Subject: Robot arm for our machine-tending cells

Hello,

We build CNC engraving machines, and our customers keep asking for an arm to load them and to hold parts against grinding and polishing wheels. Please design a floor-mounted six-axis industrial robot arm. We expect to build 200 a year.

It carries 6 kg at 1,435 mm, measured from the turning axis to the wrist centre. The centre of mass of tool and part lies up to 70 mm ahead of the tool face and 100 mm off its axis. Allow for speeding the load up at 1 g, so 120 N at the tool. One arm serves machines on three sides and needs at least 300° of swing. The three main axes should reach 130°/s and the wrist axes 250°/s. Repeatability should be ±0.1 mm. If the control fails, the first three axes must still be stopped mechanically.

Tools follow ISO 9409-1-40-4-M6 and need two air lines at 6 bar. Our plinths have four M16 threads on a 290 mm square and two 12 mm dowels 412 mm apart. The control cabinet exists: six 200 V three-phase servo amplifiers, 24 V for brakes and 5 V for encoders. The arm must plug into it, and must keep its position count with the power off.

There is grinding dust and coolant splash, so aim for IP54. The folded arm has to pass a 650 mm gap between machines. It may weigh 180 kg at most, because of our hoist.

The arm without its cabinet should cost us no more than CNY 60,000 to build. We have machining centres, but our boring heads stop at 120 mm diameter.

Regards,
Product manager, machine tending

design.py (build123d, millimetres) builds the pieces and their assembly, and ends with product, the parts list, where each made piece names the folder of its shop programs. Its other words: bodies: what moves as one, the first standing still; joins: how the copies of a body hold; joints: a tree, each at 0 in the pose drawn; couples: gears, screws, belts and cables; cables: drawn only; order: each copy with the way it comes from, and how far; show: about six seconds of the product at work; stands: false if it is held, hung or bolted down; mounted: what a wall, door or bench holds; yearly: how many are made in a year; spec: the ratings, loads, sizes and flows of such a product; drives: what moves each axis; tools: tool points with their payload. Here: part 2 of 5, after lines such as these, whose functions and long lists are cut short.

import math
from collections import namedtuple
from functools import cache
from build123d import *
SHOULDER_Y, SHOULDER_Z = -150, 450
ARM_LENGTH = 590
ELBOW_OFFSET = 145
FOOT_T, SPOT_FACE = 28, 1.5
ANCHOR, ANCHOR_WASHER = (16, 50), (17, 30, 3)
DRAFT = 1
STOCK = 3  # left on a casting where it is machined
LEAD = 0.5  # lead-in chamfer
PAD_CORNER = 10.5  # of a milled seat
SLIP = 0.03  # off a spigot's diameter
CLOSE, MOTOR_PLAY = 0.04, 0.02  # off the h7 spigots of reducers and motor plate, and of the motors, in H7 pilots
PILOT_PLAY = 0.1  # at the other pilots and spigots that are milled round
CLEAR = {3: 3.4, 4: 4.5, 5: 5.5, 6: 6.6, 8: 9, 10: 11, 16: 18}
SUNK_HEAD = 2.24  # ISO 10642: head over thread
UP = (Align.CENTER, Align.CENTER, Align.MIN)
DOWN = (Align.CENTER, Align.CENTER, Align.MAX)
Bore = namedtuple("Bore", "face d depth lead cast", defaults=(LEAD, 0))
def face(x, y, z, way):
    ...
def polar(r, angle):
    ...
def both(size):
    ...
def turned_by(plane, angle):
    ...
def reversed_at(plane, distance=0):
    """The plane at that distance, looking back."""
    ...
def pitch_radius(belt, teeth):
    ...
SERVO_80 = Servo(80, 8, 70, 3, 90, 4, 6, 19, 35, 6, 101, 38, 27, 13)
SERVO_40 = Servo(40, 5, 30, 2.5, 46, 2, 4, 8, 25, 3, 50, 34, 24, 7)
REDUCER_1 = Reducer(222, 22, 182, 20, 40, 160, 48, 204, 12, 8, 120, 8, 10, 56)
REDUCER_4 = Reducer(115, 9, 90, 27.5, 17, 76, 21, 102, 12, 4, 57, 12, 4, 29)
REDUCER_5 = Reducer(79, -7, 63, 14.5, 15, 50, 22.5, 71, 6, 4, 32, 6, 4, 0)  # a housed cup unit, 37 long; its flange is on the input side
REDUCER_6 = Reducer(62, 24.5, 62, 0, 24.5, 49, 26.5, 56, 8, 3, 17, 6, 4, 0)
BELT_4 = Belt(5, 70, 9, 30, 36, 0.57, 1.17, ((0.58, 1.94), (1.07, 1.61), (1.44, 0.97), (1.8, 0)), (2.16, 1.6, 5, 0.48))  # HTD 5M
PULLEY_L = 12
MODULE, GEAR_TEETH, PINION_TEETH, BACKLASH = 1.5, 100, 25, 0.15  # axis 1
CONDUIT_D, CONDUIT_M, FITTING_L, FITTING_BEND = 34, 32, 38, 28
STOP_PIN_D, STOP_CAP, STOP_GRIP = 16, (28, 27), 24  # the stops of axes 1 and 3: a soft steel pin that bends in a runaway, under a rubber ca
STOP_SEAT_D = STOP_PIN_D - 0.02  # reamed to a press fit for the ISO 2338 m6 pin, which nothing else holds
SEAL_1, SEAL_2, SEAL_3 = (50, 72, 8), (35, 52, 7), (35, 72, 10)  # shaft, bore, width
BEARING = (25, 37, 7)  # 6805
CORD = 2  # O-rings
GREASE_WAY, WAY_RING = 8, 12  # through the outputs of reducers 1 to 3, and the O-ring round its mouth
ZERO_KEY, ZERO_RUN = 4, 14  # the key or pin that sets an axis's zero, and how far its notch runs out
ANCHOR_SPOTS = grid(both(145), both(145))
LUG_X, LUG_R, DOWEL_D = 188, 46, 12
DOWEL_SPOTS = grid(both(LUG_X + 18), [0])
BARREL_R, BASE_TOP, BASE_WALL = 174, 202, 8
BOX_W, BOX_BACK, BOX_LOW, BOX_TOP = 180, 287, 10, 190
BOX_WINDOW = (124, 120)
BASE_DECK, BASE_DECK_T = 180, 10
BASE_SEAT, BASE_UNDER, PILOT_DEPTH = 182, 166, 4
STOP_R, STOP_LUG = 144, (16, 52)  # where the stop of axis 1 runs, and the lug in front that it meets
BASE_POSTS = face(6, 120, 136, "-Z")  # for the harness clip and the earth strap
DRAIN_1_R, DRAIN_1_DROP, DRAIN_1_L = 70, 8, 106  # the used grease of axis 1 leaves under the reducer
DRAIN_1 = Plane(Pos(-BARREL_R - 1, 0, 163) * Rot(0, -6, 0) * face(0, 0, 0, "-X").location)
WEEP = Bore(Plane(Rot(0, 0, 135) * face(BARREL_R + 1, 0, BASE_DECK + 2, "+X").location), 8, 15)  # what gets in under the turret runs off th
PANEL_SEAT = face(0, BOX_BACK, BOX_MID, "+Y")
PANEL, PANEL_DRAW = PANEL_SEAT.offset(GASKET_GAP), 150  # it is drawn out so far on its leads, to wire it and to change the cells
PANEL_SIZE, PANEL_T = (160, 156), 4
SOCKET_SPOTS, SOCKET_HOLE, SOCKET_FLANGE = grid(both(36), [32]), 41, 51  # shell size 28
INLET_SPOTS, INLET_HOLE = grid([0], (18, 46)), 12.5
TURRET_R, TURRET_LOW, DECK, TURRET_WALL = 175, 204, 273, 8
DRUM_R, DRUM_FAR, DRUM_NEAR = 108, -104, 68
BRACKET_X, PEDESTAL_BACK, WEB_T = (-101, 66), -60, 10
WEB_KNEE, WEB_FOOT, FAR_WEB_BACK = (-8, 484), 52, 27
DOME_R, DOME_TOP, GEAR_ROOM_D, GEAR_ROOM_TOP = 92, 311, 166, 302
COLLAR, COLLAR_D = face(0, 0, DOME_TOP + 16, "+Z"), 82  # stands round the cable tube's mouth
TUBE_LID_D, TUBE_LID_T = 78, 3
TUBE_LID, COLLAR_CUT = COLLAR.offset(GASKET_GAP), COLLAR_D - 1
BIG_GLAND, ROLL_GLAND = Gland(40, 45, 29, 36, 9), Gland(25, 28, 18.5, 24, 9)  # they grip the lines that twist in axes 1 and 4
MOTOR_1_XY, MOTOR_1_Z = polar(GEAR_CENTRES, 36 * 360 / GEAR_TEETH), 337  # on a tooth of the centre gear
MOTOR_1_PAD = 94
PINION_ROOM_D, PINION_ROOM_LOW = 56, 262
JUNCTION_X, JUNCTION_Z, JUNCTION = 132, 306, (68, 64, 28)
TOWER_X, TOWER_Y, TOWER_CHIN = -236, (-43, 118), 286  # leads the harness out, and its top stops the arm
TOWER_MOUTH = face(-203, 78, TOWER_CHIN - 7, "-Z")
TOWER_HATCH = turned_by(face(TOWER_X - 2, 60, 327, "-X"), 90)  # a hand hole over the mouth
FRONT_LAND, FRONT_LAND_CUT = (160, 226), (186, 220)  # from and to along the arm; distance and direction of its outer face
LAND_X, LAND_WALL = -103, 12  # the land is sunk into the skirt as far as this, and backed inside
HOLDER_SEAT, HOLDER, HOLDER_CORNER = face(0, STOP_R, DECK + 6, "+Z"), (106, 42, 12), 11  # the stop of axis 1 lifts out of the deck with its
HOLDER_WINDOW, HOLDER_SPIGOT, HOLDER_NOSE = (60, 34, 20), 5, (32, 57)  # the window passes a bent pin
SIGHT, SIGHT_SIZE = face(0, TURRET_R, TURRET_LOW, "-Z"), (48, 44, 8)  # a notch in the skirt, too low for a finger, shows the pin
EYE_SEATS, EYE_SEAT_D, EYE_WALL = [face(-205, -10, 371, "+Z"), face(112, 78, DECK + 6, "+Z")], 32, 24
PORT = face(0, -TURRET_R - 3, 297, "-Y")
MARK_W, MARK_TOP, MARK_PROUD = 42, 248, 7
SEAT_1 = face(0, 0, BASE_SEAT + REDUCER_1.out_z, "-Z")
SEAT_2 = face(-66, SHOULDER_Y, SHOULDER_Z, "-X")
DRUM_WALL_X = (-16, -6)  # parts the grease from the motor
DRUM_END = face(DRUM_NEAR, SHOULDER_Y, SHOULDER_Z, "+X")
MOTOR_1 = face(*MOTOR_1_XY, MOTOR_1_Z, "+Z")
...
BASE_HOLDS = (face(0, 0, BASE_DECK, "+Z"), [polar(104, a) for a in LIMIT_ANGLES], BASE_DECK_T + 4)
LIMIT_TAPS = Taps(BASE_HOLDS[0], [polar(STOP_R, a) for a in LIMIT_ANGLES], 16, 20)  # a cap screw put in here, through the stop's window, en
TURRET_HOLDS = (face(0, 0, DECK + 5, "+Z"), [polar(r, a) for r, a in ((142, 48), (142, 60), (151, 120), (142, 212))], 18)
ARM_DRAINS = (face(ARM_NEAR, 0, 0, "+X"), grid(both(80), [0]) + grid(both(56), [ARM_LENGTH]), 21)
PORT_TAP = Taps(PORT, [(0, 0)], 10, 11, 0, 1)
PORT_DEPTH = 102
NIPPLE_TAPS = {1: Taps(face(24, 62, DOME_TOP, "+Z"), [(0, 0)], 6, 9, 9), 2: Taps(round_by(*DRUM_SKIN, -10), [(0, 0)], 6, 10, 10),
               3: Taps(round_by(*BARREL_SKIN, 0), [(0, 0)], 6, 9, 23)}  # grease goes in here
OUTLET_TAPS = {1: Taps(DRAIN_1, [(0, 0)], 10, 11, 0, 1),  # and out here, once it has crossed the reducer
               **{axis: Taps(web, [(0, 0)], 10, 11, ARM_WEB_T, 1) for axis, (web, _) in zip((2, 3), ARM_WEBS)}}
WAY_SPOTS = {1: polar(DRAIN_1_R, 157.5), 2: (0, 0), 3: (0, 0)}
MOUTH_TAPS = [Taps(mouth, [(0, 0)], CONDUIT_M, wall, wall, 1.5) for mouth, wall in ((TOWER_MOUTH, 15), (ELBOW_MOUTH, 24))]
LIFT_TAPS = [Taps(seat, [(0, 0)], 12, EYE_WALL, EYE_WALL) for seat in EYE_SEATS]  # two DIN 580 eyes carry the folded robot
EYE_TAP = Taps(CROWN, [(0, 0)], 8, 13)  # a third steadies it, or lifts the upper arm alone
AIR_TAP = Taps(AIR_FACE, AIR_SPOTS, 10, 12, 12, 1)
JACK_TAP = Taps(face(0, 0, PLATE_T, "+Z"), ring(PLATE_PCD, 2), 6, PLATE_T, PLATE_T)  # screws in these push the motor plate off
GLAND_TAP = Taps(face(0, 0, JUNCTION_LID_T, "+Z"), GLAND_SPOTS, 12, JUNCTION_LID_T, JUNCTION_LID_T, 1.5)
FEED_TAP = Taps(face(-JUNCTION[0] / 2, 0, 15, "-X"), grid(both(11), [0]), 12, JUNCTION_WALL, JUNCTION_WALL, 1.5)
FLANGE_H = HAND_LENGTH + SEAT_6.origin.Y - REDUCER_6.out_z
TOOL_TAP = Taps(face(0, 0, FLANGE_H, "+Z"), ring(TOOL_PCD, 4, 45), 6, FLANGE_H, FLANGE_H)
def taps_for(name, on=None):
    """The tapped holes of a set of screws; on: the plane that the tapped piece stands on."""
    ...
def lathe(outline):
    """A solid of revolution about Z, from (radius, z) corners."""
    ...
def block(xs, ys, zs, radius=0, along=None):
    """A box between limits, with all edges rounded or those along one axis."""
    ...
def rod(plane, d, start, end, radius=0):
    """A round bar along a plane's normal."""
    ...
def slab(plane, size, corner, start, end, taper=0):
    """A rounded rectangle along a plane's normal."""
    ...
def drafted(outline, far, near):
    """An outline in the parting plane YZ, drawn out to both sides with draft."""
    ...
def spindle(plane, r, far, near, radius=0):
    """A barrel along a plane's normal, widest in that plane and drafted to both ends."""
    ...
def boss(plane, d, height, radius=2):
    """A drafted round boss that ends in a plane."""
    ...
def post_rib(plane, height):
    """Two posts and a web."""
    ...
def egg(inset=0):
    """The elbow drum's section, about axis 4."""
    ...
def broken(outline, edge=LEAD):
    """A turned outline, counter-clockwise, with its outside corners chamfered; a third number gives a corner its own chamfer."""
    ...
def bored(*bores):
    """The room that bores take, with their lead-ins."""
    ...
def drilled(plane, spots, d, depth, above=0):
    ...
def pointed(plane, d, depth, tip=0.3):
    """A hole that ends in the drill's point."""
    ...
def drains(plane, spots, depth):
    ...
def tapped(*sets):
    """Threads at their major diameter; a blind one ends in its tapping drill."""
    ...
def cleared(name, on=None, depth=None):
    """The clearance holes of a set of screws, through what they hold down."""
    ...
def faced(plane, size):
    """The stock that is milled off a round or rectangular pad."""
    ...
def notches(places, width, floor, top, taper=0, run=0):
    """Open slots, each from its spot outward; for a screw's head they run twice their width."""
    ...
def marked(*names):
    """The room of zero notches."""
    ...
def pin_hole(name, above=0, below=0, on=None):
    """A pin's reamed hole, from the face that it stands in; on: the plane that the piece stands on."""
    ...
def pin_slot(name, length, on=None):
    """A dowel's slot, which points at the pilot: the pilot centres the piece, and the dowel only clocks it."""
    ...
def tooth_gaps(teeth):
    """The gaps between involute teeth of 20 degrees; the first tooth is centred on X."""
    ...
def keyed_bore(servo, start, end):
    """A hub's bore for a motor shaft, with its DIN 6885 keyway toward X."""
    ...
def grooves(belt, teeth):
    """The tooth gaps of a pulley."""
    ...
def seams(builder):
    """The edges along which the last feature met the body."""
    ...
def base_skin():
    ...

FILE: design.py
def tower(inset, root, edge):
    """A box that stands out from the far web, over the deck; its top is the rear pad's land."""
    with BuildPart() as body:
        add(block((TOWER_X + inset, root), (TOWER_Y[0] + inset, TOWER_Y[1] - inset), (TOWER_CHIN + inset, SHOULDER_Z)))
        split(bisect_by=LANDS[1].offset(-inset), keep=Keep.BOTTOM)
        fillet(body.edges().filter_by(lambda e: inset or e.center().X < root - 1), edge)
    return body.part


def front_land():
    """A wedge on the skirt, under the front pad."""
    (_, y0, z0), (_, y1, z1) = (LANDS[0].from_local_coords((0, along, 3)) for along in FRONT_LAND)
    reach, angle = FRONT_LAND_CUT
    with BuildPart() as land:
        with BuildSketch(Plane.YZ.offset(BRACKET_X[0] + 5)):
            Polygon((y0, z0), (y1, z1), (y0 + 50, z1), (y0 + 50, z0), align=None)
        extrude(amount=54, dir=(-1, 0, 0), taper=DRAFT)
        split(bisect_by=Plane((*polar(reach, angle), 0), z_dir=(*polar(1, angle), 0)), keep=Keep.BOTTOM)
        fillet(land.edges(), 2)
    return land.part


def land_block(level, inward=0):
    """What lies in front of a level over the front land, with draft."""
    drafted_land = LANDS[0].location * Pos(-PAD_X[0], 0) * Rot(0, DRAFT, 0)
    return drafted_land * block((PAD_X[0] - LAND_X - inward, 60), (FRONT_LAND[0] - 30, FRONT_LAND[1] + 70), (level, 60), 4)


@cache
def turret_skin():
    low, (far, near) = TURRET_LOW - STOCK, BRACKET_X
    axis, wide = face(0, SHOULDER_Y, SHOULDER_Z, "+X"), TURRET_R + 20
    with BuildSketch(Plane.XZ) as deck:  # falls to both sides, for draft
        with BuildLine():
            ThreePointArc((-wide, DECK - 3), (0, DECK + 4), (wide, DECK - 3))
            Polyline((wide, DECK - 3), (wide, low), (-wide, low), (-wide, DECK - 3))
        make_face()
    with BuildPart() as pedestal:
        with BuildSketch(Plane.XZ) as front:
            add(deck.sketch_local)
            Polygon((far, low), (near, low), (near, SHOULDER_Z), (far, SHOULDER_Z), align=None)
            fillet(front.vertices().filter_by(lambda v: far - 1 < v.X < near + 1 and DECK - 5 < v.Y < DECK + 5), 18)
        extrude(amount=wide, both=True)
        with Locations((0, 0, low)):
            Cylinder(TURRET_R, SHOULDER_Z, align=UP, rotation=(0, 0, 90), mode=Mode.INTERSECT)
        fillet(pedestal.edges().filter_by(lambda e: low + 1 < (e @ 0.5).Z < SHOULDER_Z - 1 and math.hypot((e @ 0.5).X, (e @ 0.5).Y) > TURRET_R - 0.1 and abs((e @ 0.5).X) > 1), 20)
    with BuildSketch() as behind:  # all that lies behind the webs, seen along axis 2
        u, v = polar(DRUM_R - 2, 54)
        Polygon((WEB_FOOT + 8, DECK - 30), (wide, DECK - 30), (wide, 600), (SHOULDER_Y + u, 600), (SHOULDER_Y + u, SHOULDER_Z + v), WEB_KNEE, align=None)
        fillet(behind.vertices().sort_by_distance((*WEB_KNEE, 0))[0], 40)
    with BuildPart() as bay:  # open between the webs and behind them
        add(block((far + WEB_T, near - WEB_T), (PEDESTAL_BACK, wide), (low, 600), 5))
        add(block((-wide, 0), (FAR_WEB_BACK, wide), (low, 600)))
        extrude(Plane.YZ * behind.sketch, amount=wide / 1.5, taper=-DRAFT, both=True)
        extrude(deck.sketch, amount=wide, both=True, mode=Mode.SUBTRACT)
    with BuildPart() as skin:
        add(pedestal.part)
        add(block(BRACKET_X, (SHOULDER_Y + u, WEB_FOOT), (SHOULDER_Z - 1, SHOULDER_Z + v)))
        add(bay.part, mode=Mode.SUBTRACT)
        add(spindle(axis, DRUM_R + 1, far - 2 * STOCK, near + 0.5, 5))
        add(boss(DRUM_END.offset(STOCK), PLATE_D + 4, 10))
        add(boss(face(0, 0, DOME_TOP, "+Z"), 2 * DOME_R, DOME_TOP - DECK + 5, 8))
        add(boss(COLLAR.offset(-1), COLLAR_D, 20))
        fillet(seams(skin), 3)
        add(slab(MOTOR_1, (MOTOR_1_PAD, MOTOR_1_PAD), 10, DECK - 6 - MOTOR_1_Z, STOCK))
        add(block((DOME_R - 20, JUNCTION_X + JUNCTION[0] / 2 + 1), both(JUNCTION[1] / 2 + 2), (DECK - 18, JUNCTION_Z + STOCK), 7, Axis.Z))
        fillet(seams(skin), 5)
        add(tower(0, far + 2, 7))
        add([slab(MOTOR_1, (MOTOR_1_PAD - 6, MOTOR_1_PAD - 6), 10, STOCK, 50), rod(COLLAR, COLLAR_D, -1, 20)], mode=Mode.SUBTRACT)  # room for motor 1 and the tube's lid
        add(rod(COLLAR, TUBE_LID_D + 1, -3, STOCK - 1))
        add([boss(TOWER_MOUTH.offset(STOCK), CONDUIT_M + 14, 14), boss(PORT.offset(STOCK), 24, 12), *[boss(seat.offset(STOCK), EYE_SEAT_D, 12) for seat in EYE_SEATS]])
        fillet(seams(skin), 3)
        add(slab(TOWER_HATCH, (HATCH[0] + 6, HATCH[1] + 6), 9, -3, 2, 5 * DRAFT))
        add(block(both(HOLDER[0] / 2 + 2), (STOP_R - 32, STOP_R + HOLDER[1] / 2 + 1), (DECK - 18, HOLDER_SEAT.origin.Z + STOCK), HOLDER_CORNER + 2, Axis.Z))
        add(front_land())
        add(land_block(0), mode=Mode.SUBTRACT)
        add(slab(face(0, -TURRET_R + 8, (MARK_TOP + low) / 2, "-Y"), (MARK_W + 2, MARK_TOP - low), 7, 0, 8 + MARK_PROUD, 4 * DRAFT))
        fillet(seams(skin), 3)
    return skin.part


@cache
def arm_skin():
    (low, rise), (fall, top) = ARM_RAMPS
    with BuildSketch() as outline:
        Circle(DRUM_R - 1)
        with Locations((0, ARM_LENGTH / 2)):
            Rectangle(ARM_W, ARM_LENGTH)
        with Locations((0, ARM_LENGTH)):
            Circle(ARM_W / 2)
        fillet(outline.vertices().filter_by(lambda v: 1 < v.Y < DRUM_R), 90)
    with BuildPart() as skin:
        parting = Plane.YZ.offset(ARM_PARTING) * outline.sketch
        extrude(parting, amount=ARM_PARTING - ARM_FAR + 5, dir=(-1, 0, 0), taper=DRAFT)
        with BuildSketch(Plane.XZ) as edge_on:
            Polygon((0, -2 * DRUM_R), (ARM_HUB_X, -2 * DRUM_R), (ARM_HUB_X, low), (ARM_FAR, rise), (ARM_FAR, fall), (ARM_HUB_X, top), (ARM_HUB_X, top + 2 * DRUM_R), (0, top + 2 * DRUM_R), align=None)
            fillet(edge_on.vertices().filter_by(lambda v: low - 1 < v.Y < top + 1), 40)
        extrude(amount=2 * DRUM_R, both=True, mode=Mode.INTERSECT)
        far_side = skin.faces().filter_by(lambda f: f.normal_at().X < -0.5)
        fillet([e for e in far_side.edges() if sum(e in f.edges() for f in far_side) == 1], ARM_EDGE)
        extrude(parting, amount=ARM_NEAR - ARM_PARTING, dir=(1, 0, 0), taper=3 * DRAFT)
        fillet(skin.edges().group_by(Axis.X)[-1], 4)
        add(slab(BUFFER_SEAT, BUFFER_PAD, 10, -10, STOCK, 8 * DRAFT))
        fillet(seams(skin), 5)
        add(slab(SADDLE_SEAT, SADDLE_PAD, 8, SADDLE_SEAT.origin.X - ARM_FAR - 1, STOCK, 3 * DRAFT))
        fillet(seams(skin), 4)
        add(slab(ARM_LID_FACE, (ARM_LID[0] + 4, ARM_LID[1] + 4), 22, -4, STOCK, 5 * DRAFT))
    return skin.part


@cache
def elbow_skin():
    axis_4 = face(0, 0, ELBOW_OFFSET, "+Y")
    with BuildPart() as drum:
        extrude(axis_4.offset(EGG_FRONT - 3) * egg(0.7), amount=EGG_END - EGG_FRONT + 30, dir=(0, 1, 0))
        with Locations((0, EGG_FRONT + 600 - 1, ELBOW_OFFSET + LOBE_RISE)):  # the lobe's front is crowned, for draft
            Cylinder(600, 4 * ELBOW_OFFSET, mode=Mode.INTERSECT)
        fillet(drum.faces().sort_by(Axis.Y)[0].edges(), 10)
        add(rod(turned_by(axis_4, -90), 2 * EGG_R, NOSE_Y - STOCK, EGG_END + 10))
        fillet(seams(drum).filter_by(lambda e: e.center().Y < EGG_END), 12)
        split(bisect_by=EGG_JOINT.offset(STOCK), keep=Keep.BOTTOM)
    with BuildPart() as upper_blend:
        add(rod(turned_by(axis_4, 90), 2 * EGG_R, -NECK[1], EGG_BACK + STOCK))
        with BuildSketch(Plane.XY):
            Ellipse(NECK[0] / 2, NECK[1] / 2)
        extrude(amount=ELBOW_OFFSET)
        fillet(seams(upper_blend), 12)
    with BuildSketch() as gusset:
        Polygon((GUSSET_TOP, ELBOW_OFFSET - EGG_R + 4), (-TUBE_R + 3, -10), (-30, 0), (-30, ELBOW_OFFSET - EGG_R + 4), align=None)
    with BuildPart() as skin:
        add(drum.part)
        add(upper_blend.part)
        add(spindle(Plane.YZ, TUBE_R + 1, TUBE_FAR - STOCK, TUBE_NEAR + STOCK))
        fillet(seams(skin), 8)
        add(drafted(gusset.sketch, -GUSSET_T / 2, GUSSET_T / 2))
        fillet(seams(skin), 5)
        add(boss(CROWN.offset(STOCK), CROWN_D, 26))
        fillet(seams(skin), 5)
        add(boss(ELBOW_MOUTH.offset(STOCK), CONDUIT_M + 16, 24))
        fillet(seams(skin), 5)
        add([Rot(-angle, 0, 0) * block((DOG_X, end), (-reach, -TUBE_R + 12), both(DOG_T / 2), 5) for angle, reach, end in DOGS])
        fillet(seams(skin), 5)
    return skin.part


@cache
def forearm_skin():
    with BuildPart() as skin:
        with BuildSketch(Plane.YZ):
            with Locations((FORE_SPAN / 2, 0)):
                SlotCenterToCenter(FORE_SPAN, 2 * FORE_R)
        extrude(amount=FORE_HALF + STOCK, both=True)
        with BuildSketch(Plane.XY):
            RectangleRounded(2 * FORK_HALF, 2 * FORK_DEPTH, 10)
        extrude(amount=FORE_R + 1, taper=-DRAFT, both=True, mode=Mode.SUBTRACT)
        fillet(skin.edges().filter_by(lambda e: abs((e @ 0.5).X) < FORK_HALF + 2 and (e @ 0.5).Y < FORK_DEPTH + 2 and math.hypot(min((e @ 0.5).Y, 0), (e @ 0.5).Z) > FORE_R - 0.1), 1.5)
        neck_end = ROOT_Y - ROOT_T
        with BuildSketch(Plane.XY) as root:
            Polygon((0, FORE_SPAN - 10), (NECK_D / 2 - 2, FORE_SPAN - 10), (NECK_D / 2, neck_end - 4), (ROOT_D / 2, neck_end - 2), (ROOT_D / 2, ROOT_Y + PILOT_DEPTH + 2), (0, ROOT_Y + PILOT_DEPTH + 4), align=None)
            fillet(root.vertices().sort_by_distance((NECK_D / 2, neck_end, 0))[0], 5)
        revolve(axis=Axis.Y)
        add(slab(HATCH_FACE, (HATCH[0] + 6, HATCH[1] + 6), 9, -3, 2, 5 * DRAFT))
        add(slab(AIR_FACE, AIR_PAD, 6, -5, 2, 5 * DRAFT))
    return skin.part


def cap_skin(outline, height, edge):
    """A cover with a drafted wall and a round edge."""
    with BuildPart() as skin:
        extrude(Plane.XY.offset(-2) * outline, amount=height + 2, taper=DRAFT)
        fillet(skin.edges().group_by(Axis.Z)[-1], edge)
    return skin.part


def cap_room(outline, height, edge, places, reach):
    """Its inside, drafted, round the screws' bosses."""
    with BuildPart() as room:
        extrude(Plane.XY.offset(-4) * outline, amount=height + 4 - COVER_WALL, taper=DRAFT)
        fillet(room.edges().group_by(Axis.Z)[-1], max(edge - COVER_WALL, 3))
        add(notches(places, 2 * reach, -5, height, DRAFT), mode=Mode.SUBTRACT)
    return room.part


def stadium(inset=0):
    with BuildSketch() as outline:
        SlotCenterToCenter(FORE_SPAN, 2 * (SIDE_COVER_R - inset))
    return outline.sketch


def disc(r):
    with BuildSketch() as outline:
        Circle(r)
    return outline.sketch


@cache
def elbow_cover_raw():
    """Skin and room."""
    height, edge = EGG_END - EGG_BACK - 1, 15
    return cap_skin(egg(), height, edge), cap_room(egg(COVER_WALL + 0.5), height, edge, EGG_NOTCHES, NOTCH_W / 2 + 3.5)


@cache
def side_cover_raw():
    edge = 9
    return cap_skin(stadium(), SIDE_COVER_H, edge), cap_room(stadium(COVER_WALL), SIDE_COVER_H + 0.5, edge, SIDE_NOTCHES, NOTCH_W / 2 + 3.5)


@cache
def motor_cover_raw():
    height, outside = TUBE_END - TUBE_NEAR, TUBE_R - 0.8
    with BuildPart() as skin:
        add(cap_skin(disc(outside), height, 2))
        add(notches(FLUTES, NOTCH_W + 0.5, COVER_EAR + 1.5, height + 1, DRAFT), mode=Mode.SUBTRACT)
    return skin.part, cap_room(disc(outside - COVER_WALL - 0.5), height - 1, 8, FLUTES, NOTCH_W / 2 + 4.5)


# ---------------------------------------------------------------- the castings' cored rooms, with stock on their seats
@cache
def base_rooms():
    inside = BARREL_R - BASE_WALL
    under = BASE_DECK - BASE_DECK_T
    with BuildPart() as box:  # follows the barrel, for an even wall
        add(block(both(BOX_W / 2 - BASE_WALL - 1), (0, BOX_BACK - 14), (BOX_LOW + BASE_WALL, BOX_TOP - BASE_WALL)))
        add(rod(Plane.XY, 2 * BARREL_R + 4, 0, BASE_TOP), mode=Mode.SUBTRACT)
        fillet(box.edges(), 5)
    with BuildPart() as below:
        add(rod(Plane.XY, 2 * inside + 2, -30, under, 6))
        add(rod(Plane.XY, BASE_BOSS_D[1], BASE_UNDER - STOCK, under + 10, 3), mode=Mode.SUBTRACT)
        for angle in range(0, 360, 60):  # ribs under the deck
            add(Rot(0, 0, angle) * block((BASE_BOSS_D[1] / 2 + 10, BARREL_R), both(BASE_WALL / 2), (under - 28, under + 5), 3), mode=Mode.SUBTRACT)
        for angle in LIMIT_ANGLES:
            add(Rot(0, 0, angle) * block((STOP_R - LIMIT_BOSS / 2, BARREL_R), both(LIMIT_BOSS / 2), (BASE_DECK - LIMIT_BOSS, BASE_DECK), 8), mode=Mode.SUBTRACT)
        add([post_rib(BASE_POSTS, BASE_DECK - BASE_POSTS.origin.Z), rod(DRAIN_1, 20, -DRAIN_1_L, 0)], mode=Mode.SUBTRACT)
        add(box.part)
        add(slab(PANEL_SEAT, BOX_WINDOW, 10, inside - BOX_BACK - 30, 30))
        add(rod(Plane.XY, TUBE_1_SEAT.cast, under - 20, BASE_TOP))
    with BuildPart() as above:
        add(rod(Plane.XY, 2 * inside, BASE_DECK, BASE_TOP + 30, 4))
        add(rod(Plane.XY, BASE_BOSS_D[0], under, BASE_PILOT.face.origin.Z + STOCK, 3), mode=Mode.SUBTRACT)
        add(block(both(STOP_LUG[0] / 2), (-BARREL_R, STOP_LUG[1] - BARREL_R), (under, BASE_TOP - 2), 3), mode=Mode.SUBTRACT)  # stop lug of axis 1
    return below.part, above.part


@cache
def turret_rooms():
    inside, (far, near) = TURRET_R - TURRET_WALL, BRACKET_X
    axis, under = face(0, SHOULDER_Y, SHOULDER_Z, "+X"), DECK - TURRET_WALL
    with BuildPart() as pedestal:
        add(block((far + TURRET_WALL, near - TURRET_WALL), (-TURRET_R - 10, PEDESTAL_BACK - TURRET_WALL), (under - 20, SHOULDER_Z - 20), 5))
        add(rod(Plane.XY, 2 * inside - 1, 0, SHOULDER_Z), mode=Mode.INTERSECT)
        add([rod(axis, 2 * DRUM_R, far, near), rod(Plane.XY, 2 * DOME_R, 0, DOME_TOP), rod(PORT, 22, -PORT_DEPTH, 0)], mode=Mode.SUBTRACT)
    with BuildPart() as below:
        add(rod(Plane.XY, 2 * inside, TURRET_LOW - 30, under, 14))
        add(pedestal.part)
        add(rod(Plane.XY, GEAR_RING_D, SEAT_1.origin.Z - STOCK, under + 3, 2), mode=Mode.SUBTRACT)
        add(rod(MOTOR_1, PINION_ROOM_D + 2 * TURRET_WALL, PINION_ROOM_LOW - TURRET_WALL - MOTOR_1_Z, 0, 6), mode=Mode.SUBTRACT)  # closes the pinion's room
        add(land_block(-LAND_WALL, TURRET_WALL - 1), mode=Mode.SUBTRACT)
        add(rod(EYE_SEATS[1], EYE_SEAT_D - 4, -EYE_WALL, 0, 3), mode=Mode.SUBTRACT)
        add(block((GEAR_RING_D / 2 - 10, TURRET_R + 10), both(FEED_RIB / 2 + 4), (under - FEED_RIB, under + 5), 4), mode=Mode.SUBTRACT)
        add(block(both(MARK_W / 2 - 4), (ZERO_KEY / 2 + 1.5 - MARKS["turret"].r, 20 - inside), (TURRET_LOW - 12, MARK_TOP - 4), 3, Axis.Z))  # behind the zero mark's pad, short of its notch
        add([rod(SEAT_1, PILOT_1.cast, -PILOT_1.depth + STOCK, 10), rod(Plane.XY, GEAR_ROOM_D, SEAT_1.origin.Z, GEAR_ROOM_TOP, 4)])
        add([rod(Plane.XY, SEAL_1_SEAT.cast, DECK, COLLAR.origin.Z + 20), rod(MOTOR_1, PINION_ROOM_D, PINION_ROOM_LOW - MOTOR_1_Z, 20, 4)])
    with BuildPart() as drum:
        seat, lining = SEAT_2.origin.X, 2 * (DRUM_R - TURRET_WALL)
        add([rod(axis, DRUM_MOUTH.cast, far - 30, seat - STOCK), rod(axis, PILOT_2.cast, far, DRUM_WALL_X[0] - 8)])
        add(rod(axis, lining, seat + PILOT_2.depth, DRUM_WALL_X[0], 5))
        add(rod(SEAL_2_SEAT.face, SEAL_2[1] + 20, -8, STOCK), mode=Mode.SUBTRACT)
        add([rod(axis, SEAL_2_SEAT.cast, far, 10), rod(axis, lining, DRUM_WALL_X[1], DRUM_NEAR - PLATE_PILOT.depth, 5), rod(axis, PLATE_PILOT.cast, 10, near + 30)])
        for inner, span in ((PILOT_2.d / 2 + 3, (seat, DRUM_WALL_X[1])), (DRUM_R - FEED_RIB - 4, (DRUM_WALL_X[0] + 5, near))):
            add(turned_by(axis, FEED_ANGLE) * block((inner, DRUM_R + 10), both(FEED_RIB / 2), span, 4, Axis.Z), mode=Mode.SUBTRACT)
        add(turned_by(axis, FEED_ANGLE) * block((DATUM_2.d / 2 + 4, DRUM_R), both(FEED_RIB / 2 - 3), (DRUM_WALL_X[0] + 2, DRUM_WALL_X[1] + 6), 4, Axis.Z), mode=Mode.SUBTRACT)  # and on to the seal's boss
    with BuildPart() as duct:
        add(tower(TURRET_WALL, far - 11, 4))
        add(rod(EYE_SEATS[0], EYE_SEAT_D - 4, -EYE_WALL, 0, 3), mode=Mode.SUBTRACT)
        add(block((far - 20, far + WEB_T + 10), (TOWER_Y[0] + TURRET_WALL + 1, FAR_WEB_BACK - TURRET_WALL), (DOME_TOP + 5, DOME_TOP + 44), 6, Axis.X))
        add(slab(TOWER_HATCH, HATCH_WINDOW, 6, -20, 10))
    return below.part, drum.part, duct.part, slab(WELL, WELL_SIZE, 12, STOCK, 50), slab(*WEB_WINDOW, 10, -WEB_T - 4, 4)


@cache
def arm_room():
    half, out = ARM_W / 2 - ARM_WALL - 1, ARM_FAR - 30
    with BuildPart() as room:
        add(block((ARM_FAR + ARM_WALL, ARM_NEAR - ARM_WALL), both(half), (ARM_POCKET_R[0] + ARM_WALL, ARM_LENGTH - ARM_POCKET_R[1] - ARM_WALL - 2), 7))
        add(rod(BUFFER_SEAT, 2 * STOP_PIN_D + 4, -PINS["stop 3"].sunk, 0, 3), mode=Mode.SUBTRACT)
        for name in ("front pad", "rear pad"):  # bosses behind the stop pads
            add(drilled(SCREWS[name].face, SCREWS[name].spots, 16, SCREWS[name].wall), mode=Mode.SUBTRACT)
        add(slab(ARM_LID_FACE, ARM_WINDOW, 14, -20, 28))
        for (web, d), r in zip(ARM_WEBS, ARM_POCKET_R):
            with BuildPart():
                add(rod(web, 2 * r, ARM_WEB_X - ARM_FLOOR_X, ARM_WEB_X - out, 5))
                add(rod(web, d, -20, STOCK, 2), mode=Mode.SUBTRACT)
    return room.part

@cache
def elbow_room():
    axis_4, motor = face(0, 0, ELBOW_OFFSET, "+Y"), MOTOR_3.origin.X
    with BuildPart() as drum:
        extrude(axis_4.offset(EGG_FRONT + ELBOW_WALL) * egg(ELBOW_WALL + 0.7), amount=EGG_BACK - EGG_FRONT + 30, dir=(0, 1, 0))
        fillet(drum.faces().sort_by(Axis.Y)[0].edges(), 4)
        add([rod(axis_4, 2 * (EGG_R - ELBOW_WALL - 2), NOSE_Y + PILOT_4.depth, EGG_FRONT + 20, 4), rod(axis_4, PILOT_4.cast, NOSE_Y - 30, EGG_FRONT)])
        add(EGG_JOINT * notches(EGG_NOTCHES, 13, -18, STOCK), mode=Mode.SUBTRACT)
        add([SHELF * block((side * SHELF_GAP / 2, side * EGG_R), SHELF_SPAN, (-SHELF_T, 2), 3, Axis.Z) for side in (-1, 1)], mode=Mode.SUBTRACT)
        add(PLUG_SEAT * block(both(20), (-EGG_R, -36), (-SCREWS["plug plate"].wall, 0), 4, Axis.Z), mode=Mode.SUBTRACT)
    with BuildPart() as tube:
        add(rod(Plane.YZ, 2 * (TUBE_R - ELBOW_WALL - 0.5), motor - 2, TUBE_NEAR - 16, 4))
        add(rod(MOTOR_3, MOTOR_3_PAD, -10, STOCK, 1), mode=Mode.SUBTRACT)
        add(block((motor - 10, TUBE_NEAR), both(12), (-TUBE_R, -TUBE_THROAT / 2 - 1), 3, Axis.X), mode=Mode.SUBTRACT)  # feeds the cover's joint
        add([rod(Plane.YZ, TUBE_THROAT, TUBE_NEAR - 30, TUBE_NEAR + 30), rod(Plane.YZ, MOTOR_3_PILOT.cast, TUBE_FAR, 10)])
        add([rod(Plane.YZ, PILOT_3.cast, TUBE_FAR, motor - MOTOR_3_WALL, 4), rod(Plane.YZ, TUBE_MOUTH.cast, TUBE_FAR - 30, SEAT_3.origin.X - STOCK)])
        add(block((-2, 30), both(20), (TUBE_R - 20, TUBE_R + 20), 10, Axis.Z))  # way for the leads of motor 3
    return drum.part + tube.part


def cheek_rooms():
    """The bore of axis 5, and a pocket in each cheek."""
    (floor, out), length, height = CHEEK_POCKET
    return [rod(Plane.YZ, CHEEK_PILOTS[0].cast, -out, out), *[block((side * floor, side * out), length, height, 6) for side in (-1, 1)]]


@cache
def forearm_room():
    (front, back), inside, out = FORE_ROOM_Y, FORE_HALF - FORE_WALL, FORE_HALF + 25
    with BuildPart() as room:
        add(block(both(inside), (front, back), both(FORE_R - FORE_WALL), 18, Axis.Y))
        fillet(room.faces().filter_by(Axis.Y).edges(), 5)
        add(block((MOTOR_5.origin.X - MOTOR_5_WALL, out), (0, FORE_PAD_END), both(FORE_WINDOW_H / 2 + 3), 3), mode=Mode.SUBTRACT)
        add(rod(ROOT, ROOT_BORE, back - ROOT_Y - 20, 30))
        add(slab(MOTOR_5, MOTOR_5_WINDOW, 5, -20, out - MOTOR_5.origin.X))
        add(block((0, out), (FORE_PAD_END + 8, back - 10), both(FORE_WINDOW_H / 2), 12, Axis.X))
        add(block((-out, 0), (front + 10, back - 10), both(FORE_WINDOW_H / 2), 12, Axis.X))
    return room.part


# ---------------------------------------------------------------- castings
def make_base():
    with BuildPart() as base:
        add(base_skin())
        add(base_rooms(), mode=Mode.SUBTRACT)
        split(bisect_by=Plane.XY, keep=Keep.TOP)
        split(bisect_by=Plane.XY.offset(BASE_TOP), keep=Keep.BOTTOM)
        split(bisect_by=PANEL_SEAT, keep=Keep.BOTTOM)
        add([faced(BASE_PILOT.face, BASE_BOSS_D[0] + 4), faced(BASE_UNDERSIDE, BASE_BOSS_D[1] + 4), faced(BASE_POSTS, SADDLE_PAD)], mode=Mode.SUBTRACT)
        add(bored(BASE_PILOT, TUBE_1_SEAT), mode=Mode.SUBTRACT)
        add(drains(*BASE_HOLDS) + cleared("output 1") + tapped(*map(taps_for, ("tube", "base clip", "base earth", "panel"))), mode=Mode.SUBTRACT)
        add(pin_hole("output 1", SCREWS["output 1"].grip) + marked("base") + tapped(OUTLET_TAPS[1], LIMIT_TAPS), mode=Mode.SUBTRACT)
        add([pointed(DRAIN_1, OUTLET_TAPS[1].d - OUTLET_TAPS[1].pitch, DRAIN_1_L), pointed(*WEEP[:3])], mode=Mode.SUBTRACT)
        add(drilled(SCREWS["output 1"].face, [WAY_SPOTS[1]], GREASE_WAY, 0, DRAIN_1_DROP), mode=Mode.SUBTRACT)
        add(drilled(ANCHOR_SEAT, ANCHOR_SPOTS, 32, 0, 2), mode=Mode.SUBTRACT)
        add(drilled(ANCHOR_SEAT, ANCHOR_SPOTS, CLEAR[ANCHOR[0]], FOOT_T) + drilled(ANCHOR_SEAT, DOWEL_SPOTS, DOWEL_D, FOOT_T, 2), mode=Mode.SUBTRACT)
    return base.part


def make_turret():
    with BuildPart() as turret:
        add(turret_skin())
        add(turret_rooms(), mode=Mode.SUBTRACT)
        split(bisect_by=Plane.XY.offset(TURRET_LOW), keep=Keep.TOP)
        for pad in TURRET_PADS.values():
            add(faced(*pad), mode=Mode.SUBTRACT)
        for bore in (PILOT_1, MOTOR_1_PILOT, SEAL_1_SEAT, DRUM_MOUTH, PILOT_2, SEAL_2_SEAT, DATUM_2, PLATE_PILOT):
            add(bored(bore), mode=Mode.SUBTRACT)
        add(tapped(*map(taps_for, ("case 1", "motor 1", "terminals", "junction", "case 2", "plate", "tube lid", "holder", "tower hatch"))), mode=Mode.SUBTRACT)
        add(tapped(PORT_TAP, MOUTH_TAPS[0], NIPPLE_TAPS[1], NIPPLE_TAPS[2], *LIFT_TAPS), mode=Mode.SUBTRACT)
        add(drains(*TURRET_HOLDS) + marked("turret", "drum"), mode=Mode.SUBTRACT)
        add([slab(plane, size, PAD_CORNER, -size[2], 1) for plane, size in ((HOLDER_SEAT, HOLDER_WINDOW), (SIGHT, SIGHT_SIZE))] + [faced(COLLAR, COLLAR_CUT)], mode=Mode.SUBTRACT)
        add(drilled(PORT, PORT_TAP.spots, PORT_TAP.d - PORT_TAP.pitch, PORT_DEPTH), mode=Mode.SUBTRACT)  # grease way to the gears
    return turret.part


def make_lower_arm():
    with BuildPart() as arm:
        add(arm_skin())
        add(arm_room(), mode=Mode.SUBTRACT)
        add([faced(*pad) for pad in ARM_PADS.values()], mode=Mode.SUBTRACT)
        add(bored(*ARM_PILOTS), mode=Mode.SUBTRACT)
        add(drains(*ARM_DRAINS) + cleared("output 2") + cleared("output 3"), mode=Mode.SUBTRACT)
        add(tapped(*map(taps_for, ("front pad", "rear pad", "saddle", "arm lid")), OUTLET_TAPS[2], OUTLET_TAPS[3]), mode=Mode.SUBTRACT)
        add(pin_slot("output 2", ARM_WEB_T) + pin_slot("output 3", ARM_WEB_T) + drilled(BUFFER_SEAT, [(0, 0)], STOP_SEAT_D, PINS["stop 3"].sunk), mode=Mode.SUBTRACT)
        add(marked("arm hub", "arm top"), mode=Mode.SUBTRACT)
    return arm.part


def make_elbow_housing():
    with BuildPart() as elbow:
        add(elbow_skin())
        add(elbow_room(), mode=Mode.SUBTRACT)
        for plane in (TUBE_MOUTH.face, TUBE_JOINT, SEAT_4, EGG_JOINT, CROWN):
            split(bisect_by=plane, keep=Keep.BOTTOM)
        add([faced(ELBOW_MOUTH, CONDUIT_M + 22), faced(MOTOR_3, MOTOR_3_PAD + 4), slab(SHELF_POCKET, SHELF_CUT, SHELF_CUT_R, 0, STOCK)], mode=Mode.SUBTRACT)
        for bore in (TUBE_MOUTH, PILOT_3, MOTOR_3_PILOT, SEAL_3_SEAT, PILOT_4):
            add(bored(bore), mode=Mode.SUBTRACT)
        add(tapped(*map(taps_for, ("case 3", "motor 3", "motor cover", "case 4", "slide 4", "plug plate", "elbow cover")), MOUTH_TAPS[1], NIPPLE_TAPS[3], EYE_TAP), mode=Mode.SUBTRACT)
        add(marked("barrel", "nose"), mode=Mode.SUBTRACT)
    return elbow.part


def make_forearm():
    with BuildPart() as forearm:
        add(forearm_skin())
        add([forearm_room(), *cheek_rooms()], mode=Mode.SUBTRACT)
        for cheek in CHEEKS:
            add(cheek * block(both(FORE_SPAN + FORE_R + 4), both(FORE_R + 1), (0, STOCK + 2)), mode=Mode.SUBTRACT)
        split(bisect_by=ROOT.offset(PILOT_DEPTH), keep=Keep.BOTTOM)
        with BuildSketch(ROOT):  # leaves the spigot
            Circle(ROOT_D)
            Circle(spigot(ROOT_SPIGOT, PILOT_PLAY), mode=Mode.SUBTRACT)
        extrude(amount=PILOT_DEPTH, mode=Mode.SUBTRACT)
        chamfer(forearm.faces().sort_by(Axis.Y)[-1].outer_wire().edges(), LEAD)
        with BuildSketch(ROOT.offset(-ROOT_T)):  # seat of the screw heads
            Circle(ROOT_D)
            Circle(ROOT_COLLAR / 2, mode=Mode.SUBTRACT)
        extrude(amount=-8, mode=Mode.SUBTRACT)
        add(bored(*CHEEK_RECESSES), mode=Mode.SUBTRACT)
        add(bored(*CHEEK_PILOTS), mode=Mode.SUBTRACT)
        add(slab(MOTOR_5, SLIDE_5_RECESS, 6, 0, FORE_HALF), mode=Mode.SUBTRACT)
        add([faced(HATCH_FACE, (HATCH[0] + 10, HATCH[1] + 10)), faced(AIR_FACE, (AIR_PAD[0] + 6, AIR_PAD[1] + 6))], mode=Mode.SUBTRACT)
        add(slab(HATCH_FACE, HATCH_WINDOW, 6, -FORE_WALL - 4, 1), mode=Mode.SUBTRACT)
        add(cleared("root") + tapped(*map(taps_for, ("case 5", "carrier", "slide 5", "near cover", "far cover", "hatch", "clip", "coil clip")), AIR_TAP), mode=Mode.SUBTRACT)
        add(pin_hole("root", ROOT_T) + drilled(CHEEKS[0], [ZERO_5_SPOT], ZERO_KEY, FORE_HALF - FORK_HALF + 1), mode=Mode.SUBTRACT)
    return forearm.part


def notched_cover(skin, room, places):
    with BuildPart() as cover:
        add(skin)
        add(room, mode=Mode.SUBTRACT)
        split(bisect_by=Plane.XY, keep=Keep.TOP)
        add(notches(places, NOTCH_W, COVER_EAR, 40), mode=Mode.SUBTRACT)
        with Locations(*[spot for spot, _ in places]):
            Hole(CLEAR[4] / 2, COVER_EAR + 1)
    return cover.part


def make_elbow_cover():
    return notched_cover(*elbow_cover_raw(), EGG_NOTCHES)


def make_side_cover():
    return notched_cover(*side_cover_raw(), SIDE_NOTCHES)


def make_motor_cover():
    spots, (skin, room) = SCREWS["motor cover"].spots, motor_cover_raw()
    with BuildPart() as cover:
        add(skin)
        add(room, mode=Mode.SUBTRACT)
        split(bisect_by=Plane.XY, keep=Keep.TOP)
        add(drilled(Plane.XY.offset(COVER_EAR), spots, NOTCH_W, 0, 3), mode=Mode.SUBTRACT)
        with Locations(*spots):
            Hole(CLEAR[4] / 2, COVER_EAR + 1)
    return cover.part


# ---------------------------------------------------------------- turned pieces: outlines as (radius, z), counter-clockwise
def spigot(d, play=SLIP):
    return (d - play) / 2


TUBE_1_L = TUBE_1_TOP - BASE_UNDER
CABLE_TUBE = broken([(TUBE_1_BORE / 2, -TUBE_1_FLANGE[1], 1.5), (TUBE_1_FLANGE[0] / 2, -TUBE_1_FLANGE[1]), (TUBE_1_FLANGE[0] / 2, 0),
                     (spigot(REDUCER_1.bore), 0), (spigot(REDUCER_1.bore), TUBE_1_COLLAR, 1), (spigot(SEAL_1[0]), TUBE_1_COLLAR),
                     (spigot(SEAL_1[0]), TUBE_1_L, 1.5), (TUBE_1_BORE / 2, TUBE_1_L, 1.5)])
TUBE_GROOVE = (REDUCER_1.bore / 2 - 0.8 * CORD, TUBE_1_RING - 0.68 * CORD, TUBE_1_RING + 0.68 * CORD)  # floor and flanks; it seals in the reducer's bore
GEAR_TIP_R, PINION_TIP_R = MODULE * (GEAR_TEETH + 2) / 2, MODULE * (PINION_TEETH + 2) / 2
CENTRE_GEAR = broken([(GEAR_BORE / 2, 0), (GEAR_TIP_R, 0, 0), (GEAR_TIP_R, GEAR_W, 0), (GEAR_PCD / 2 + 8, GEAR_W),
                      (GEAR_PCD / 2 + 8, GEAR_WEB + 1), (GEAR_PCD / 2 + 7, GEAR_WEB), (GEAR_BORE / 2, GEAR_WEB)])
PINION = broken([(SERVO_80.shaft / 2, 0), (PINION_TIP_R, 0, 0), (PINION_TIP_R, PINION_W, 0), (PINION_HUB / 2, PINION_W),
                 (PINION_HUB / 2, PINION_L), (SERVO_80.shaft / 2, PINION_L)])
MOTOR_PLATE = broken([(SERVO_80.pilot / 2, -5), (spigot(PLATE_SPIGOT, CLOSE), -5), (spigot(PLATE_SPIGOT, CLOSE), 0), (PLATE_D / 2, 0), (PLATE_D / 2, PLATE_T, 1),
                      (PLATE_BOSS_D / 2, PLATE_T), (PLATE_BOSS_D / 2, PLATE_H, 1), (SERVO_80.pilot / 2, PLATE_H)])
PULLEY_4_R = pitch_radius(BELT_4, BELT_4.large) - BELT_4.land
PULLEY_4_TEETH = [BELT_4_Y - NOSE_Y + INPUT_4_Z + side * (BELT_4.width / 2 + 1) for side in (-1, 1)]
HOLLOW_PULLEY = broken([(INPUT_4_D / 2, -3), (INPUT_4_D / 2 + 4, -3), (INPUT_4_D / 2 + 4, PULLEY_4_TEETH[0]), (PULLEY_4_R, PULLEY_4_TEETH[0], 0),
                        (PULLEY_4_R, PULLEY_4_TEETH[1], 0), (INPUT_4_D / 2 + 0.5, PULLEY_4_TEETH[1]), (INPUT_4_D / 2 + 0.5, PULLEY_4_WEB),
                        (REDUCER_4.bore / 2, PULLEY_4_WEB, 0), (REDUCER_4.bore / 2, 0, 0), (INPUT_4_D / 2, 0)])
CABLE_SLEEVE = broken([(SLEEVE_BORE / 2, -SLEEVE_FLANGE[1], 1), (SLEEVE_FLANGE[0] / 2, -SLEEVE_FLANGE[1]), (SLEEVE_FLANGE[0] / 2, 0),
                       (SLEEVE_D / 2 - 0.05, 0), (SLEEVE_D / 2 - 0.05, SLEEVE_L), (SLEEVE_BORE / 2, SLEEVE_L, 1)])
RING_SEAT = REDUCER_4.out_z - 2
OUTPUT_RING = broken([(REDUCER_4.flange_d / 2 + 1.5, 0), (ROOT_D / 2, 0), (ROOT_D / 2, RING_H), (ROOT_SPIGOT / 2, RING_H), (ROOT_SPIGOT / 2, RING_SEAT + RING_WEB),
                      (SLEEVE_D / 2, RING_SEAT + RING_WEB), (SLEEVE_D / 2, RING_SEAT), (REDUCER_4.out_d / 2, RING_SEAT),
                      (REDUCER_4.out_d / 2, RING_SEAT - 2.5), (REDUCER_4.flange_d / 2 + 1.5, RING_SEAT - 2.5)])
JOURNAL = (-BEARING_X - WRIST_HALF, -BEARING_X - WRIST_HALF + BEARING[2] + 1)
JOURNAL_D, TRUNNION_END = BEARING[0] + 0.01, -3  # k5
TRUNNION = broken([(TRUNNION_BORE / 2, TRUNNION_END, 0.2), (spigot(TRUNNION_PILOT), TRUNNION_END), (spigot(TRUNNION_PILOT), 0), (TRUNNION_D / 2, 0), (TRUNNION_D / 2, TRUNNION_T),
                   (BEARING[0] / 2 + 1.75, TRUNNION_T), (BEARING[0] / 2 + 1.75, JOURNAL[0], 0.3), (JOURNAL_D / 2, JOURNAL[0]), (JOURNAL_D / 2, JOURNAL[1]),
                   (TRUNNION_BORE / 2, JOURNAL[1], 1)])
CARRIER_FLOAT = 0.4  # the bearing floats along its axis, and the carrier centres itself on it before it is screwed down
CARRIER_LIP = -BEARING_X - CHEEK_SEAT_X + BEARING[2] + CARRIER_FLOAT
BEARING_CARRIER = broken([(BEARING[1] / 2, -9), (spigot(REDUCER_5.body_d, CARRIER_FLOAT), -9), (spigot(REDUCER_5.body_d, CARRIER_FLOAT), 0), (REDUCER_5.flange_d / 2, 0),
                          (REDUCER_5.flange_d / 2, -REDUCER_5.flange_t), (BEARING[1] / 2 - 2, -REDUCER_5.flange_t, 1), (BEARING[1] / 2 - 2, CARRIER_LIP, 0.3),
                          (BEARING[1] / 2, CARRIER_LIP)])
HAND_HOUSING = broken([(HAND_SOCKET[0] / 2, -HAND_SOCKET[1]), (HAND_D / 2, -HAND_SOCKET[1]), (HAND_D / 2, HAND_L, 1), (REDUCER_6.body_d / 2, HAND_L),
                       (REDUCER_6.body_d / 2, HAND_WALL), (SERVO_40.pilot / 2, HAND_WALL), (SERVO_40.pilot / 2, 0), (HAND_SOCKET[0] / 2, 0)])
FLANGE_SPIGOT = (10, 2)  # it plugs the hole through which the wave generator is fastened
FLANGE_SPIGOT_R = spigot(FLANGE_SPIGOT[0], PILOT_PLAY)  # its play leaves room for the dowel's place
HAND_PIN = Bore(Plane(Rot(0, 0, MARKS["hand"].angle) * face(HAND_D / 2, 0, 13, "+X").location), ZERO_KEY, 3)  # takes the zero gauge
TOOL_FLANGE = broken([(0, -FLANGE_SPIGOT[1]), (FLANGE_SPIGOT_R, -FLANGE_SPIGOT[1]), (FLANGE_SPIGOT_R, 0), (REDUCER_6.out_d / 2, 0),
                      (REDUCER_6.out_d / 2, FLANGE_H - FLANGE_T), (FLANGE_D / 2, FLANGE_H - FLANGE_T), (FLANGE_D / 2, FLANGE_H - TOOL_RIM[1]),
                      (spigot(TOOL_RIM[0]), FLANGE_H - TOOL_RIM[1]), (spigot(TOOL_RIM[0]), FLANGE_H, 1), (TOOL_RECESS / 2, FLANGE_H),
                      (TOOL_RECESS / 2, FLANGE_H - RECESS_DEPTH), (0, FLANGE_H - RECESS_DEPTH)])


def make_cable_tube():
    with BuildPart() as tube:
        add(lathe(CABLE_TUBE))
        with BuildSketch(Plane.XY.offset(TUBE_GROOVE[1])):
            Circle(REDUCER_1.bore)
            Circle(TUBE_GROOVE[0], mode=Mode.SUBTRACT)
        extrude(amount=TUBE_GROOVE[2] - TUBE_GROOVE[1], mode=Mode.SUBTRACT)
        with Locations(*SCREWS["tube"].spots):
            Hole(CLEAR[5] / 2)
    return tube.part


def make_centre_gear():
    with BuildPart() as gear:
        add(lathe(CENTRE_GEAR))
        extrude(tooth_gaps(GEAR_TEETH), amount=GEAR_W, dir=(0, 0, 1), mode=Mode.SUBTRACT)
        with Locations(*SCREWS["gear"].spots):
            Hole(CLEAR[5] / 2)
    return gear.part


def make_pinion():
    with BuildPart() as pinion:
        add(lathe(PINION))
        extrude(tooth_gaps(PINION_TEETH), amount=PINION_W, dir=(0, 0, 1), mode=Mode.SUBTRACT)
        add(keyed_bore(SERVO_80, 0, PINION_L), mode=Mode.SUBTRACT)
    return pinion.part


def make_motor_plate():
    screws = SCREWS["plate"]
    with BuildPart() as plate:
        add(lathe(MOTOR_PLATE))
        with Locations(*[(*spot, PLATE_T) for spot in screws.spots]):
            CounterBoreHole(CLEAR[screws.d] / 2, 7, PLATE_T - screws.grip)
        add(tapped(taps_for("motor 2", DRUM_END), JACK_TAP), mode=Mode.SUBTRACT)
    return plate.part


def make_hollow_pulley():
    with BuildPart() as pulley:
        add(lathe(HOLLOW_PULLEY))
        extrude(Plane.XY.offset(PULLEY_4_TEETH[0]) * grooves(BELT_4, BELT_4.large), amount=PULLEY_L, dir=(0, 0, 1), mode=Mode.SUBTRACT)
        add(drilled(Plane.XY, SCREWS["pulley 4"].spots, CLEAR[3], 0, PULLEY_4_WEB), mode=Mode.SUBTRACT)
    return pulley.part


def make_cable_sleeve():
    with BuildPart() as sleeve:
        add(lathe(CABLE_SLEEVE))
        with Locations(*SCREWS["sleeve"].spots):
            Hole(CLEAR[3] / 2)
    return sleeve.part


def make_output_ring():
    with BuildPart() as output:
        add(lathe(OUTPUT_RING))
        add(cleared("output 4", RING_ON_FOREARM), mode=Mode.SUBTRACT)
        add(tapped(taps_for("root", RING_ON_FOREARM), taps_for("sleeve", RING_ON_FOREARM)), mode=Mode.SUBTRACT)
        add(pin_slot("output 4", RING_WEB, RING_ON_FOREARM) + pin_hole("root", 0, RING_H, RING_ON_FOREARM) + marked("ring"), mode=Mode.SUBTRACT)
    return output.part


def make_trunnion():
    with BuildPart() as trunnion:
        add(lathe(TRUNNION))
        with Locations(*SCREWS["trunnion"].spots):
            Hole(CLEAR[3] / 2)
    return trunnion.part


def make_bearing_carrier():
    with BuildPart() as carrier:
        add(lathe(BEARING_CARRIER))
        with Locations(*SCREWS["carrier"].spots):
            Hole(CLEAR[4] / 2)
    return carrier.part


def make_hand_housing():
    with BuildPart() as housing:
        add(lathe(HAND_HOUSING))
        with Locations(*SCREWS["case 6"].spots):
            Hole(CLEAR[3] / 2)
        add(tapped(taps_for("motor 6", WRIST_FACE)) + marked("hand") + drilled(HAND_PIN.face, [(0, 0)], HAND_PIN.d, HAND_PIN.depth), mode=Mode.SUBTRACT)
    return housing.part


def make_tool_flange():
    screws = SCREWS["output 6"]
    with BuildPart() as flange:
        add(lathe(TOOL_FLANGE))
        add(tapped(TOOL_TAP) + marked("flange"), mode=Mode.SUBTRACT)
        with Locations(DOWELS[6].spot):  # takes the reducer's dowel from behind, and the tool's pin from the front
            Hole(TOOL_PIN / 2)
        with Locations(*[(*spot, FLANGE_H - RECESS_DEPTH) for spot in screws.spots]):
            CounterBoreHole(CLEAR[screws.d] / 2, 3.75, FLANGE_H - RECESS_DEPTH - screws.grip)
    return flange.part


# ---------------------------------------------------------------- milled, printed and moulded pieces
def wrist_block(proud=0):
    """The square part of the wrist, grown on the two faces that the hood lies on."""
    with BuildPart() as square:
        add(block(both(WRIST_HALF), (WRIST_ROUND, WRIST_BACK + proud), (-WRIST_R, WRIST_R + proud)))
        fillet(square.edges().group_by(Axis.Z)[-1].sort_by(Axis.Y)[-1], FOLD_R + proud)
    return square.part

def make_wrist_body():
    screws = SCREWS["output 5"]
    with BuildPart() as body:
        add(wrist_block())
        with BuildSketch(WRIST_FACE):
            Circle(spigot(HAND_SOCKET[0], PILOT_PLAY))
            Rectangle(2 * WRIST_HALF, 2 * WRIST_R, mode=Mode.INTERSECT)
        extrude(amount=WRIST_FRONT - WRIST_ROUND)
        add(block((-CHANNEL_HALF, CHANNEL_NEAR), (CHANNEL_FRONT, WRIST_BACK + 20), (CHANNEL_FLOOR, WRIST_R), CHANNEL_CORNER, Axis.Z), mode=Mode.SUBTRACT)
        add(slab(WRIST_FACE, (TUNNEL, TUNNEL), CHANNEL_CORNER, WRIST_FRONT - CHANNEL_FRONT - 5, 0), mode=Mode.SUBTRACT)
        add(bored(WRIST_PILOT, TRUNNION_SEAT), mode=Mode.SUBTRACT)
        with Locations(screws.face.offset(screws.grip)), Locations(*screws.spots):
            CounterSinkHole(CLEAR[screws.d] / 2, SUNK_HEAD * screws.d / 2, screws.grip, 90)
        add(tapped(*map(taps_for, ("trunnion", "case 6", "hood top", "hood back", "wrist clip"))), mode=Mode.SUBTRACT)
        add(pin_hole("output 5", SCREWS["output 5"].grip) + drilled(WRIST_PILOT.face, [ZERO_5_SPOT], ZERO_KEY, ZERO_5_DEPTH), mode=Mode.SUBTRACT)
    return body.part


def make_wrist_hood():
    inside = HOOD_HALF - HOOD_WALL
    with BuildPart() as hood:
        add(block(both(HOOD_HALF), (HOOD_FRONT, HOOD_BACK), (-WRIST_R, HOOD_TOP), 2))
        add(wrist_block(FOAM_GAP), mode=Mode.SUBTRACT)
        add(block(both(inside), (CHANNEL_FRONT, HOOD_BACK - HOOD_WALL), (CHANNEL_FLOOR, HOOD_TOP - HOOD_WALL), 2), mode=Mode.SUBTRACT)
        top, back = SCREWS["hood top"], SCREWS["hood back"]
        add([collar for s in (top, back) for collar in drilled(s.face, s.spots, HOOD_COLLAR, 0, s.grip)])
        add(cleared("hood top") + cleared("hood back") + drilled(back.face.offset(back.grip), back.spots, 6.4, 0, 30), mode=Mode.SUBTRACT)
        add(top.face * notches([(spot, -90) for spot in top.spots], 6.4, top.grip, 30), mode=Mode.SUBTRACT)  # open to the front
    return hood.part


def make_hood_gasket():
    """Closed-cell foam, cut flat and laid round the wrist's edge."""
    with BuildPart() as gasket:
        add(wrist_block(FOAM))
        add(block(both(HOOD_HALF), (HOOD_FRONT, HOOD_BACK), (-WRIST_R, HOOD_TOP)), mode=Mode.INTERSECT)
        add([wrist_block(), block(both(CHANNEL_HALF), (CHANNEL_FRONT, HOOD_BACK), (CHANNEL_FLOOR, HOOD_TOP))], mode=Mode.SUBTRACT)
        for s in (SCREWS["hood top"], SCREWS["hood back"]):
            add(drilled(s.face, s.spots, HOOD_COLLAR, 0, FOAM), mode=Mode.SUBTRACT)
    return gasket.part


def make_stop_holder():
    (nose_d, nose_l), pin = HOLDER_NOSE, PINS["stop 1"]
    nose_end = reversed_at(Plane.XY, -nose_l)
    with BuildPart() as holder:
        add(slab(Plane.XY, [size - 2 * PILOT_PLAY for size in HOLDER_WINDOW], HOLDER_CORNER, -HOLDER_SPIGOT, 0))
        add([slab(Plane.XY, HOLDER, HOLDER_CORNER, 0, HOLDER[2]), rod(Plane.XY, nose_d, -nose_l, 0)])
        add(bored(Bore(nose_end, STOP_SEAT_D, pin.sunk)) + cleared("holder", HOLDER_SEAT), mode=Mode.SUBTRACT)
        add(pointed(nose_end, pin.d - 0.2, pin.sunk + 1, 0.18), mode=Mode.SUBTRACT)
        Hole(DRAIN_D / 2)  # a spent pin is driven out through this
    return holder.part


JUNCTION_ROOMS = [(JUNCTION[0] - 2 * JUNCTION_WALL, JUNCTION[1] - 22), (JUNCTION[0] - 22, JUNCTION[1] - 2 * JUNCTION_WALL)]
LEDGE_X = JUNCTION_ROOMS[0][0] / 2 - LEDGE_W
JUNCTION_WAYS = [((LEDGE_X - length / 2) / 2, (LEDGE_X + length / 2, width)) for length, width in JUNCTION_ROOMS]  # middle and size of what goes through beside the ledge


def junction_frame(height, ledge=0):
    with BuildPart() as frame:
        add(slab(Plane.XY, JUNCTION, 5, 0, height))
        for size in JUNCTION_ROOMS:
            add(slab(Plane.XY, size, 6, ledge, height), mode=Mode.SUBTRACT)
        for x, size in JUNCTION_WAYS:
            add(slab(face(x, 0, 0, "+Z"), size, 6, 0, height), mode=Mode.SUBTRACT)
        with Locations(*SCREWS["junction"].spots):
            Hole(CLEAR[4] / 2)
    return frame.part


def make_junction_box():
    earth = taps_for("box earth", JUNCTION_BOX)
    with BuildPart() as box:
        add(junction_frame(JUNCTION[2], earth.face.origin.Z))
        add(tapped(FEED_TAP, earth), mode=Mode.SUBTRACT)
    return box.part


def make_stop_pad():
    """90 Shore A."""
    (length, width, height), (shank, flange, bush) = PAD, PAD_BUSH
    screws, web = SCREWS["front pad"], bush - 0.4  # the bush's flange squeezes it by a tenth
    with BuildPart() as pad:
        add(slab(Plane.XY, PAD, 4, 0, height, 3 * DRAFT))
        with BuildSketch(Plane.XZ):  # ramps at both ends
            Polygon((-length / 2, 0), (length / 2, 0), (length / 2, web - 1), (length / 2 - PAD_RAMP, height), (PAD_RAMP - length / 2, height), (-length / 2, web - 1), align=None)
        extrude(amount=width, both=True, mode=Mode.INTERSECT)
        with Locations(*[(*spot, web) for spot in screws.spots]):
            Cone(flange / 2 + 0.5, flange / 2 + 0.8, height - web, align=UP, mode=Mode.SUBTRACT)
            Cone(shank / 2 - 0.2, shank / 2 - 0.1, web, align=DOWN, mode=Mode.SUBTRACT)  # grips the bush
    return pad.part


def make_stop_cap():
    """Stretched over a stop pin."""
    d, height = STOP_CAP
    grip, deep = STOP_PIN_D / 2 - 0.2, STOP_GRIP
    with BuildPart() as cap:
        Cone(d / 2, d / 2 - 0.4, height, align=UP)
        fillet(cap.edges().group_by(Axis.Z)[-1], 3)
        Cone(grip, grip - 0.3, deep, align=UP, mode=Mode.SUBTRACT)
    return cap.part


# ---------------------------------------------------------------- cut from sheet
def plate_of(size, corner, thickness, holes, slots=(), slot_angle=0, taps=()):
    with BuildPart() as plate:
        with BuildSketch():
            RectangleRounded(*size[:2], corner)
            for spots, d in holes:
                with Locations(*spots):
                    Circle(d / 2, mode=Mode.SUBTRACT)
            for spot in slots:
                with Locations(spot):
                    SlotCenterToCenter(4, CLEAR[4], rotation=slot_angle, mode=Mode.SUBTRACT)
        extrude(amount=thickness)
        if taps:
            add(tapped(*taps), mode=Mode.SUBTRACT)
    return plate.part


PANEL_TAPS = [taps_for("sockets", PANEL), taps_for("earth", PANEL)]


def make_connector_plate(taps=PANEL_TAPS, drilled_spots=SCREWS["standoffs"].spots):
    holes = [(SCREWS["panel"].spots, CLEAR[5]), (SOCKET_SPOTS, SOCKET_HOLE), (INLET_SPOTS, INLET_HOLE), *[([spot], CLEAR[3]) for spot in drilled_spots]]
    return plate_of(PANEL_SIZE, 6, PANEL_T, holes, taps=taps)


def make_arm_lid():
    return plate_of(ARM_LID, 20, ARM_LID_T, [(SCREWS["arm lid"].spots, CLEAR[4])])


def make_hatch():
    return plate_of(HATCH, 6, HATCH[2], [(SCREWS["hatch"].spots, CLEAR[4])])


def make_junction_lid(taps=(GLAND_TAP, taps_for("lid earth", JUNCTION_LID))):
    return plate_of(JUNCTION, 5, JUNCTION_LID_T, [(SCREWS["junction"].spots, CLEAR[4])], taps=taps)


def collar_ring(bore, thickness):
    with BuildPart() as lid:
        with BuildSketch():
            Circle(TUBE_LID_D / 2)
            Circle(bore / 2, mode=Mode.SUBTRACT)
            with Locations(*SCREWS["tube lid"].spots):
                Circle(CLEAR[4] / 2, mode=Mode.SUBTRACT)
        extrude(amount=thickness)
    return lid.part


def make_tube_lid():
    return collar_ring(BIG_GLAND.m + 0.5, TUBE_LID_T)


def coupler_section(axis, which, play=0):
    """A housing with its coding rib."""
    (width, height), (rib_w, rib_h) = COUPLERS[which], CODE_RIB
    with BuildSketch() as section:
        RectangleRounded(width + play, height + play, 0.5)
        with Locations((CODINGS[axis], height / 2)):
            RectangleRounded(rib_w + 2 * play, 2 * rib_h + play, 0.5)
    return section.sketch
